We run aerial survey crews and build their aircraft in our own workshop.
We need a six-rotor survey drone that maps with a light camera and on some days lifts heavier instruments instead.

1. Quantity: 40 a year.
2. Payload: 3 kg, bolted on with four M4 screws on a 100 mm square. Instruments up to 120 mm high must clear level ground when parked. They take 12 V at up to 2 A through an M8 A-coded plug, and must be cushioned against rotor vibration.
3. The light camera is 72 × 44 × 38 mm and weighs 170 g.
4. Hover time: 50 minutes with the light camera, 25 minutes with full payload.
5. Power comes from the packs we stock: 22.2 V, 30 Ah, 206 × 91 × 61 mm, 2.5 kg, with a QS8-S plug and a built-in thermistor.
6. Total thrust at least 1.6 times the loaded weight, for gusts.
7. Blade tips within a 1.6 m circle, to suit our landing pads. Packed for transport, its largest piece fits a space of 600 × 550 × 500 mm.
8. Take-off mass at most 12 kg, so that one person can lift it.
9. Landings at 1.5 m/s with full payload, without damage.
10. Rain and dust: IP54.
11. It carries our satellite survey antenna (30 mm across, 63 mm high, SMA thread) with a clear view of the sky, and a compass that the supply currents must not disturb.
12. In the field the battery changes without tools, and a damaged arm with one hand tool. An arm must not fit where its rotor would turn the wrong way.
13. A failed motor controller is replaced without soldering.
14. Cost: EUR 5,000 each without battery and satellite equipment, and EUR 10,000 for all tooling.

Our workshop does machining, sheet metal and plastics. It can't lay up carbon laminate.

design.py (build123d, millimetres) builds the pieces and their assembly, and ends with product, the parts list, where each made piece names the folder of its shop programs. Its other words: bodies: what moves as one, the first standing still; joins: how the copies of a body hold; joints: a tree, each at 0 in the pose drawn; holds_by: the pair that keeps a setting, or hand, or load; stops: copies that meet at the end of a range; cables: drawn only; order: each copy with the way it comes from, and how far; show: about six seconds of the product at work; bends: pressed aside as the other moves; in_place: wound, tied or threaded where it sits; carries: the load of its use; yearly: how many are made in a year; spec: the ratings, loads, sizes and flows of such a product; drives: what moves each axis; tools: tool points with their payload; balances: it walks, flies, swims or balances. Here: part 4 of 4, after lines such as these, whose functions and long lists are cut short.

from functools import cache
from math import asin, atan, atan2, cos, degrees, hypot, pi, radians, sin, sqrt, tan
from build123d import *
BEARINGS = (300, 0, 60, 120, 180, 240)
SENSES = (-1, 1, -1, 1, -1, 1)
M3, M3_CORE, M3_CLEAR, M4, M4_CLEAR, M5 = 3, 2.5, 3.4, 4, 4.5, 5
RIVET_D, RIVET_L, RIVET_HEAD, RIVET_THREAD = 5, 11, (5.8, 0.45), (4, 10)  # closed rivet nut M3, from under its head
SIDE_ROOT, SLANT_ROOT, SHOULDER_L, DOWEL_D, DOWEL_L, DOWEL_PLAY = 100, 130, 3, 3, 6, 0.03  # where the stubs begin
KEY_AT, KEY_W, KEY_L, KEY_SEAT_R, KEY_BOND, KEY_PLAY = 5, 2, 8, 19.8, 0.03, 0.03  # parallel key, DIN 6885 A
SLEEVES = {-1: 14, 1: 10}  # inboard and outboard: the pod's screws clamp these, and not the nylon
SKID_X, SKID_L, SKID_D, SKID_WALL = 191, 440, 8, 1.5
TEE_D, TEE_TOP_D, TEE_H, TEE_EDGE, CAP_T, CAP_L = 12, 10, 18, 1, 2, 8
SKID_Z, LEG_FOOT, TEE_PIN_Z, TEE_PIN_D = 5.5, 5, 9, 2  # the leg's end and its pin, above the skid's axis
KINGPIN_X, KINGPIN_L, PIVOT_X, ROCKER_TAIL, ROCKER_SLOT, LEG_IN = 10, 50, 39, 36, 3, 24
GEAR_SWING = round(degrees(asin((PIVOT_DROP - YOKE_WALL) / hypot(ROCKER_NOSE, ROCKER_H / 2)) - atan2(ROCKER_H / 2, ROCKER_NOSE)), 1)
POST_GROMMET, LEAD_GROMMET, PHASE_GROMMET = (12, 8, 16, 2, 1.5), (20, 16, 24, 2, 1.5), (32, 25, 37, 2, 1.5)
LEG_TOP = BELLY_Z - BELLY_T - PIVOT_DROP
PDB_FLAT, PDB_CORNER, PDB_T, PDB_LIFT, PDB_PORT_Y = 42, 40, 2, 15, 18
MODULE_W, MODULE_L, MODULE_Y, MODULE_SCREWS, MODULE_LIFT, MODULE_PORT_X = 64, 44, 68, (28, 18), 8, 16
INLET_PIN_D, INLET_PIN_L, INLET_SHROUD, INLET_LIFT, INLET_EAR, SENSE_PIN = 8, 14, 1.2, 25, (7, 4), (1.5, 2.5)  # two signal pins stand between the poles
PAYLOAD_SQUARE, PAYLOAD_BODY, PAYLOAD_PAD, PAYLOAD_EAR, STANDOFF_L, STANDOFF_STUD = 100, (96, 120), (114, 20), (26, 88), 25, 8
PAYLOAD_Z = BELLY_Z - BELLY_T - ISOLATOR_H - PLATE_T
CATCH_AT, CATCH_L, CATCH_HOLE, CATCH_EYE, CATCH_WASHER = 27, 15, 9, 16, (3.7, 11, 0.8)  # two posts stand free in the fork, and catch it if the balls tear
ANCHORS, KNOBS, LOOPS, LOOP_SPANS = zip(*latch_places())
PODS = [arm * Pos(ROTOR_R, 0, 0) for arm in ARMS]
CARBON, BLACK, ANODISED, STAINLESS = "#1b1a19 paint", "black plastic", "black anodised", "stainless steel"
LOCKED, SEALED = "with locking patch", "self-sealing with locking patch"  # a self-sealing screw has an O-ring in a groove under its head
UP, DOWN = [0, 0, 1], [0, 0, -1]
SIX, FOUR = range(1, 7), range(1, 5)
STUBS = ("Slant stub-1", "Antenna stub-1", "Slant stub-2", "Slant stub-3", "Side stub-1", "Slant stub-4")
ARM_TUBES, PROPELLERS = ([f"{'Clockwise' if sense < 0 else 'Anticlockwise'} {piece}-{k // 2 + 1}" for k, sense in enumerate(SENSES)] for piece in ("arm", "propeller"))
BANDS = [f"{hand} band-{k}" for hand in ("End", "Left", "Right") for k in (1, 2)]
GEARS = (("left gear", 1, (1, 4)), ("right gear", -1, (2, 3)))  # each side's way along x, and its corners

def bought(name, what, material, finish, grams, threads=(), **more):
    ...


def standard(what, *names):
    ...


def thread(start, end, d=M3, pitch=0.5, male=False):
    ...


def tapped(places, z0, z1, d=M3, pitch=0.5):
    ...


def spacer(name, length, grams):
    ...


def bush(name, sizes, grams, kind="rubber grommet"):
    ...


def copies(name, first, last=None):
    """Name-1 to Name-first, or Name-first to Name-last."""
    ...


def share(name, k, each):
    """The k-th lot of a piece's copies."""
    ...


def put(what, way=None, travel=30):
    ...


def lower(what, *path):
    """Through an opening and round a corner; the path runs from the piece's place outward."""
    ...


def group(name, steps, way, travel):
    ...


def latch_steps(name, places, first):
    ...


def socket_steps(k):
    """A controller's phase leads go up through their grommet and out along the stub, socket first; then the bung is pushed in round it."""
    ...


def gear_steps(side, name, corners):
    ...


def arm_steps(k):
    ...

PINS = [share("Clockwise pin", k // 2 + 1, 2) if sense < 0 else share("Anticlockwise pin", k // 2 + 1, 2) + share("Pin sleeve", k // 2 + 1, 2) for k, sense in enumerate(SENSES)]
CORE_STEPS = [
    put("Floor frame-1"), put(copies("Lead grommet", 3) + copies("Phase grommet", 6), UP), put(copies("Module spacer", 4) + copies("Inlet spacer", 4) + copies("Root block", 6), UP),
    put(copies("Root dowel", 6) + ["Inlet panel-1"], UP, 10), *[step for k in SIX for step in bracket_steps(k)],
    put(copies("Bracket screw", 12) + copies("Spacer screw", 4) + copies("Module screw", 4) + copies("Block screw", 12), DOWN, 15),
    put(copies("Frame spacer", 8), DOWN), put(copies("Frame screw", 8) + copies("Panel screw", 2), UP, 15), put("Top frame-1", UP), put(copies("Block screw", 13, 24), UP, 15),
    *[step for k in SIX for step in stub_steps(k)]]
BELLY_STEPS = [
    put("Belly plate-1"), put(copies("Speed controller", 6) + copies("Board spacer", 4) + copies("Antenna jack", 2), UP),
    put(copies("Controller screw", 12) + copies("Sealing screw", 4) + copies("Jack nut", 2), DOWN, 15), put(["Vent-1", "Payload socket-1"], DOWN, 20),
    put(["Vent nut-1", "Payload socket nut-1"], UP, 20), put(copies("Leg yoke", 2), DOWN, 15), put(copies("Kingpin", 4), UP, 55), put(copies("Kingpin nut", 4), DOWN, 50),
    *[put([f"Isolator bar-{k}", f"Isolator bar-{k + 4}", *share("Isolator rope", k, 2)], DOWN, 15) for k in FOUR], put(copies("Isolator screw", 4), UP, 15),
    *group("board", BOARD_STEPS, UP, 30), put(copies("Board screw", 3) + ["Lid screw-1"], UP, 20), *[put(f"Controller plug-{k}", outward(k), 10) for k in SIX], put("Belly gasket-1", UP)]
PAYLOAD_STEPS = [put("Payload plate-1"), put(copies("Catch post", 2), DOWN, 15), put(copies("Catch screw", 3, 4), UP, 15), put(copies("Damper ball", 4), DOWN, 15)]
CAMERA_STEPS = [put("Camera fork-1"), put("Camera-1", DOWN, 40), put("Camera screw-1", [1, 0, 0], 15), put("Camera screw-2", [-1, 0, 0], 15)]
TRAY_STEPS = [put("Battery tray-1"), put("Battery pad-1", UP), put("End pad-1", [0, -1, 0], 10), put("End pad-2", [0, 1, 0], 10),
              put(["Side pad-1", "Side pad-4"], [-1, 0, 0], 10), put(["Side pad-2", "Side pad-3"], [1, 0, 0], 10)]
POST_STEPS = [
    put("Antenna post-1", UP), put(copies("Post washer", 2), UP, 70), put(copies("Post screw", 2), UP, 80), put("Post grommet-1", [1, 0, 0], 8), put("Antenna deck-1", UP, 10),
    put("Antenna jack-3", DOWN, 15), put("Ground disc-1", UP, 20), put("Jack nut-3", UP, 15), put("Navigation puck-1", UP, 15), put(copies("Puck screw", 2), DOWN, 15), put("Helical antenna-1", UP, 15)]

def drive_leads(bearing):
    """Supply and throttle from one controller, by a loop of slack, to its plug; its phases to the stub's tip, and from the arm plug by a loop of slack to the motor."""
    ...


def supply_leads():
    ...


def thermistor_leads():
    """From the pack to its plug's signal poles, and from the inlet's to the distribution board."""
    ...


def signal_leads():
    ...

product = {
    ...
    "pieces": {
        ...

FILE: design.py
        **bought("Tee pin", f"slotted spring pin ISO 8752 {TEE_PIN_D} x {TEE_D}, stainless steel", "stainless spring steel", "blackened steel", 0.18, flexible=True),
        **bush("Post grommet", POST_GROMMET, 0.9, "slit rubber grommet"), **bush("Lead grommet", LEAD_GROMMET, 1.35), **bush("Phase grommet", PHASE_GROMMET, 3.2),
        **bought("Skid plug", f"barbed end plug for tube {SKID_D} x {SKID_WALL}", "rubber EPDM", "black rubber", 0.3),
        **{name: piece for key in ("Key", "Code key")
           for name, piece in bought(key, f"parallel key DIN6885 A {KEY_W} x {KEY_W} x {KEY_L}, stainless steel", STAINLESS, "blackened steel", 0.24).items()},
        **bought("Rivet nut", "closed-end blind rivet nut M3, reduced head, self-locking thread, sheet 0.5-2, stainless steel", STAINLESS, STAINLESS, 1.1, tapped([(0, 0)], -RIVET_THREAD[0], -RIVET_THREAD[1])),
        **bought("Payload standoff", f"male-female hexagon standoff M4 x {STANDOFF_L} + {STANDOFF_STUD}, 7 across flats, aluminium, {LOCKED}", "aluminium", ANODISED, 2.85,
                 [thread((0, 0, 1), (0, 0, STANDOFF_STUD), M4, 0.7, True), *tapped([(0, 0)], -STANDOFF_L, STANDOFF_STUD - STANDOFF_L, M4, 0.7)]),
        **bought("Inner pod sleeve", f"aluminium round spacer M3 x {SLEEVES[-1]}, plain, outside 6", "aluminium", "plain aluminium", 0.76),
        **bought("Outer pod sleeve", f"aluminium round spacer M3 x {SLEEVES[1]}, plain, outside 6", "aluminium", "plain aluminium", 0.55),
        **spacer("Board spacer", PDB_LIFT, 0.9), **spacer("Module spacer", MODULE_LIFT, 0.5), **spacer("Inlet spacer", INLET_LIFT, 1.5), **spacer("Catch post", CATCH_L, 0.9),
        "Arm seal": {"bought": "ORING 39.5x1"}, **standard("CLINCH M3", "Clinch nut"), **standard(f"ISO2338 {DOWEL_D}x{DOWEL_L}", "Root dowel"), **standard("ISO7089 M3", "Pod washer", "Post washer"),
        **standard(f"ISO7380 M3x5 {LOCKED}", "Module screw"), **standard(f"ISO7380 M3x6 {LOCKED}", "Bracket screw", "Spacer screw", "Board screw", "Catch screw", "Tray screw", "Inlet screw"),
        **standard(f"ISO7380 M3x8 {LOCKED}", "Frame screw", "Block screw", "Motor screw", "Panel screw"), **standard(f"ISO7380 M3x10 {LOCKED}", "Puck screw", "Lid screw"),
        **standard(f"ISO7380 M3x14 {LOCKED}", "Propeller screw"), **standard(f"ISO7380 M3x16 {LOCKED}", "Outer pod screw"), **standard(f"ISO7380 M3x20 {LOCKED}", "Inner pod screw"),
        **standard(f"ISO7380 M4x10 {LOCKED}", "Camera screw"), **standard(f"ISO7380 M5x6 {LOCKED}", "Terminal screw"),
        **standard(f"ISO7380 M3x5 {SEALED}", "Controller screw"), **standard(f"ISO7380 M3x6 {SEALED}", "Sealing screw"),
        **standard(f"ISO7380 M3x8 {SEALED}", "Belly screw"), **standard(f"ISO7380 M4x8 {SEALED}", "Isolator screw"), **standard(f"ISO4017 M4x{KINGPIN_L} self-sealing", "Kingpin"),
        **standard("ISO7380 M3x10", "Arm screw"), **standard("ISO7380 M3x12", "Post screw"), **standard("ISO7380 M3x14", "Latch screw"),
        **standard("ISO10511 M3", "Latch nut", "Leg nut"), **standard("ISO10511 M4", "Spring nut"), **standard("ISO4032 M4 with thread lock", "Kingpin nut"),
    },
    "bodies": {"airframe": ["Lower shell-1"],
               **{f"rotor {k}": [f"Motor bell-{k}", f"Motor clip-{k}", PROPELLERS[k - 1], f"Propeller plate-{k}", *share("Propeller screw", k, 2), *PINS[k - 1]] for k in SIX},
               **{name: [f"Skid-{side}", *[f"{piece}-{k}" for k in corners for piece in ("Rocker", "Leg", "Skid tee", "Tee pin", "Skid plug")]] for side, (name, _, corners) in enumerate(GEARS, 1)}},
    "joins": [
        # Toughened epoxy. Each pod is bonded in a jig that holds its motor face square to the arm's key notch.
        ["Upper shell-1", "Lower shell-1", "glue"], *[[band, shell, "glue"] for band in BANDS for shell in ("Lower shell-1", "Upper shell-1")],
        *[[post, "Lower shell-1", "glue"] for post in copies("Frame spacer", 8)], ["Antenna post-1", "Antenna stub-1", "glue"], ["Antenna deck-1", "Antenna post-1", "glue"],
        *[[STUBS[k - 1], other, "glue"] for k in SIX for other in (f"Root block-{k}", "Lower shell-1", "Upper shell-1", f"Key-{k}", f"Code key-{k}")],
        *[[f"Pod-{k}", other, "glue"] for k in SIX for other in (ARM_TUBES[k - 1], *share("Inner pod sleeve", k, 2), *share("Outer pod sleeve", k, 2))],
        *[[f"Skid tee-{k}", other, "glue"] for k, side in zip(FOUR, (1, 2, 2, 1)) for other in (f"Leg-{k}", f"Skid-{side}")], *[[f"Leg-{k}", f"Rocker-{k}", "glue"] for k in FOUR],
        # Self-adhesive foam
        ["Canopy gasket-1", "Upper shell-1", "glue"], ["Belly gasket-1", "Belly plate-1", "glue"], *[[pad, "Battery tray-1", "glue"] for pad in ("Battery pad-1", *copies("End pad", 2), *copies("Side pad", 4))],
        *[[f"Damper pad-{k}", other, "glue"] for k in FOUR for other in ("Floor frame-1", "Flight controller-1")],
        # These three sit on self-adhesive hook-and-loop tape, and peel off
        *[[f"{unit}-1", "Floor frame-1", "glue"] for unit in ("Survey receiver", "Telemetry radio", "Control receiver")],
        *[[ring, "Floor frame-1", "snap"] for ring in copies("Lead grommet", 3) + copies("Phase grommet", 6)], ["Post grommet-1", "Antenna post-1", "snap"],
        *[[ball, plate, "snap"] for ball in copies("Damper ball", 4) for plate in ("Payload plate-1", "Camera fork-1")],
        *[[f"Skid plug-{k}", f"Skid-{side}", "press"] for k, side in zip(FOUR, (1, 2, 2, 1))], *[[f"Tee pin-{k}", f"Skid tee-{k}", "press"] for k in FOUR],
        *[[nut, f"Tray bracket-{k}", "press"] for k in SIX for nut in share("Clinch nut", k, 3)], *[[f"Root dowel-{k}", f"Root block-{k}", "press"] for k in SIX],
        # Once its rivet nuts are set, each spigot goes through a ring gauge
        *[[nut, STUBS[k - 1], "crimp"] for k in SIX for nut in share("Rivet nut", k, 2)], *[[nut, "Antenna stub-1", "crimp"] for nut in copies("Rivet nut", 13, 14)],
        *[[f"Socket carrier-{k}", other, "press"] for k in SIX for other in (STUBS[k - 1], f"Arm socket-{k}")],
        *[[part, "Distribution board-1", "solder"] for part in copies("Main terminal", 2) + copies("Controller socket", 6) + copies("Fuse holder", 6) + ["Current sensor-1"]],
        # Plugs and fuses are held by sprung contacts, and pull out by hand
        ["Battery plug-1", "Battery inlet-1", "press"], *[[f"{place} plug-{k}", f"{place} socket-{k}", "press"] for k in SIX for place in ("Arm", "Controller")],
        *[[f"Fuse-{k}", f"Fuse holder-{k}", "press"] for k in SIX],
        # The straps close on their own hook-and-loop, and open at each change of battery
        *[[strap, other, "tie"] for strap in copies("Battery strap", 2) for other in ("Battery-1", "Battery tray-1")],
        # Not drawn: silicone under the latch knobs, the anchors and the puck, and in the post's grommet; heat paste under the controllers
    ],
    "joints": [*[{"name": f"rotor {k}", "type": "hinge", "on": "airframe", "moves": f"rotor {k}", "at": list(PODS[k - 1].position), "axis": [0, 0, SENSES[k - 1]]} for k in SIX],
               *[{"name": name, "type": "hinge", "on": "airframe", "moves": name, "at": [way * PIVOT_X, 0, LEG_TOP], "axis": [0, -way, 0], "range": [0, GEAR_SWING], "holds_by": "load"} for name, way, _ in GEARS]],
    "stops": [{"joint": name, "at": at, "between": [f"Rocker-{k}", other]} for name, _, (k, _) in GEARS for at, other in ((0, f"Kingpin nut-{k}"), (GEAR_SWING, "Leg yoke-1"))],
    "bends": [[f"Leg spring-{k}", f"Rocker-{k}"] for k in FOUR],
    # Direct drive, 0.0265 N m an ampere. A rotor hovers on 0.25 N m at 3,550 rpm, and with 3 kg of payload on 0.35 N m at 4,200 rpm.
    # Its peak, 0.65 N m at the controller's limit of 25 A and 5,700 rpm, lifts 31 N: six lift 1.8 times the loaded weight.
    # The rotors pass through the airframe's modes, 37 to 97 Hz, so motors and propellers are bought balanced to G 6.3, and the flight controller filters at their speed.
    "drives": [{"joint": f"rotor {k}", "by": [f"Motor base-{k}", f"Motor bell-{k}"], "rated": 0.45, "peak": 0.65, "speed": 34200, "brake": False} for k in SIX],
    "tools": [{"on": "Payload plate-1", "at": [0, 0, PAYLOAD_Z - STANDOFF_L], "payload_kg": 3}],
    "balances": True,
    "carries": [{"on": ["Payload plate-1"], "newtons": 30}],
    # Rails
    #   22.2 V (25.2 full), 31 A in hover, 50 A with full payload, 153 A at the very most and for seconds: battery, QS8-S plug, lugs in their shroud,
    #     distribution board with its Hall sensor; 8 AWG. Nothing in this path can switch off in flight: a low or hot pack only warns, and the aircraft lands.
    #   Two 3 A fuses on the distribution board feed the power module: the 5 V converter draws on both through diodes, the 12 V converter on one,
    #     so that a payload's fault, a blown fuse or a broken feed leaves the avionics running.
    #   5 V 3 A: power module J2 to the flight controller, which feeds puck, receivers and radio through their data leads.
    #   12 V 2 A: power module J3 to the payload socket, and by its plug to the camera. J1, J2 and J3 are of three families, and take no other's plug.
    # Motors 1 to 6: each has its 40 A controller, limited to 25 A and fed by a 16 AWG pair and an MR30 plug from its own 30 A blade fuse; three
    #   16 AWG phases run to an MR60 pair at the stub's tip, and on to the motor. No brakes and no encoders: the controllers sense the windings.
    # Throttle: flight controller, ten-core lead, distribution board J8, and the third pole of each controller's plug.
    # Pack: its voltage, current and temperature go by J8 to three analogue inputs. The thermistor's pair runs through the signal poles of the battery plug to J10;
    #   the flight controller doesn't arm without a reading or above 45 C, warns at 55 C, and lands at 60 C.
    # Sensors: the puck and the survey receiver each have a lead to the flight controller, and the camera a trigger lead;
    #   coaxial leads join the helical antenna to the survey receiver, and the whips to the control receiver and telemetry radio.
    # Service: a USB lead each from the flight controller and the survey receiver's logger to the socket under the canopy. The fuses pull out from the hatch, once the tray is out.
    # Stop: the motors get no throttle until the button on the puck is pressed and the transmitter arms them; either disarms, and pulling the battery plug isolates everything.
    # An arm's plug is mated by hand on its loop of slack before the arm slides on. The belly plate comes down with arms and bungs off, the thin leads unplugged and the
    #   inlet's two screws out: inlet and sockets follow it through the frame. A controller then comes off by its plug and two screws; nothing is unsoldered.
    # Other leads are drawn taut, and the thin ones without their plugs
    "cables": [*[c for a in BEARINGS for c in drive_leads(a)], *supply_leads(), *thermistor_leads(), *signal_leads()],
    "order": [
        put("Lower shell-1"), *group("core", CORE_STEPS, UP, 80), put(BANDS, UP, 30),
        *group("upper shell", [put("Upper shell-1"), *latch_steps("Latch anchor", ANCHORS, 0), put("Canopy gasket-1", UP, 15)], UP, 60), *POST_STEPS,
        # With the belly plate held under the opening, the arm sockets and the inlet go in ahead of it on their leads
        *[step for k in SIX for step in socket_steps(k)], lower("Battery inlet-1", [0, 0, -36], [0, 45, 0], [0, 0, -40]),
        *group("belly", BELLY_STEPS, DOWN, 40), put(copies("Belly screw", 8), DOWN, 15), put(copies("Inlet screw", 2), UP, 15), put(copies("Fuse", 6), UP, 30),
        *[step for side, (name, _, corners) in enumerate(GEARS, 1) for step in gear_steps(side, name, corners)], put(copies("Whip antenna", 2), DOWN, 15),
        put(copies("Damper pad", 4) + ["Survey receiver-1", "Telemetry radio-1", "Power module-1"], UP, 90),
        lower("Service socket-1", [0, 0, 20], [0, -25, 0], [0, 0, 60]), put(copies("Module screw", 5, 8) + copies("Panel screw", 3, 4), UP, 15), put("Flight controller-1", UP, 90),
        lower("Control receiver-1", [0, 0, 30], [50, 0, 0], [0, 0, 60]), *group("tray", TRAY_STEPS, UP, 80), put(copies("Tray screw", 6), UP, 15),
        *[step for k in SIX for step in arm_steps(k)],
        put("Payload plug-1", DOWN, 30), *group("payload", PAYLOAD_STEPS, DOWN, 30), put(copies("Payload standoff", 4), DOWN, 15),
        *group("camera", CAMERA_STEPS, DOWN, 30), put(copies("Catch washer", 2), DOWN, 10), put(copies("Catch screw", 2), DOWN, 10),
        put("Battery-1", UP, 70), {"put": copies("Battery strap", 2), "in_place": "threaded"}, put("Battery plug-1", UP, 60),
        *group("canopy", [put("Canopy-1"), *latch_steps("Latch knob", KNOBS, 4)], UP, 40),
        # Each loop is laid in its anchor before that is screwed down; stretched over the knobs by hand, the four hold the canopy down with 40 N
        {"put": copies("Latch loop", 4), "in_place": "wound"},
        put(PROPELLERS, DOWN, 20), put(copies("Propeller plate", 6), DOWN, 15), put(copies("Propeller screw", 12), DOWN, 20),
    ],
    "show": [{"move": {f"rotor {k}": 360 * n for k, n in zip(SIX, turns)}, "seconds": seconds, "steady": True}
             for turns, seconds in (((1, 1, 1, 1, 1, 1), 1.5), ((5, 5, 5, 5, 5, 5), 1.5), ((10, 8, 10, 8, 10, 8), 1.5), ((13, 12, 15, 13, 14, 11), 1.5))],
    "spec": {"grams": 6350, "volts": 22.2, "watts": 680, "ip": 54, "run_hours": 0.83, "size": [None, None, 454],
             "loads": [{"on": "Pod-1", "newtons": 32, "way": UP}]},
}
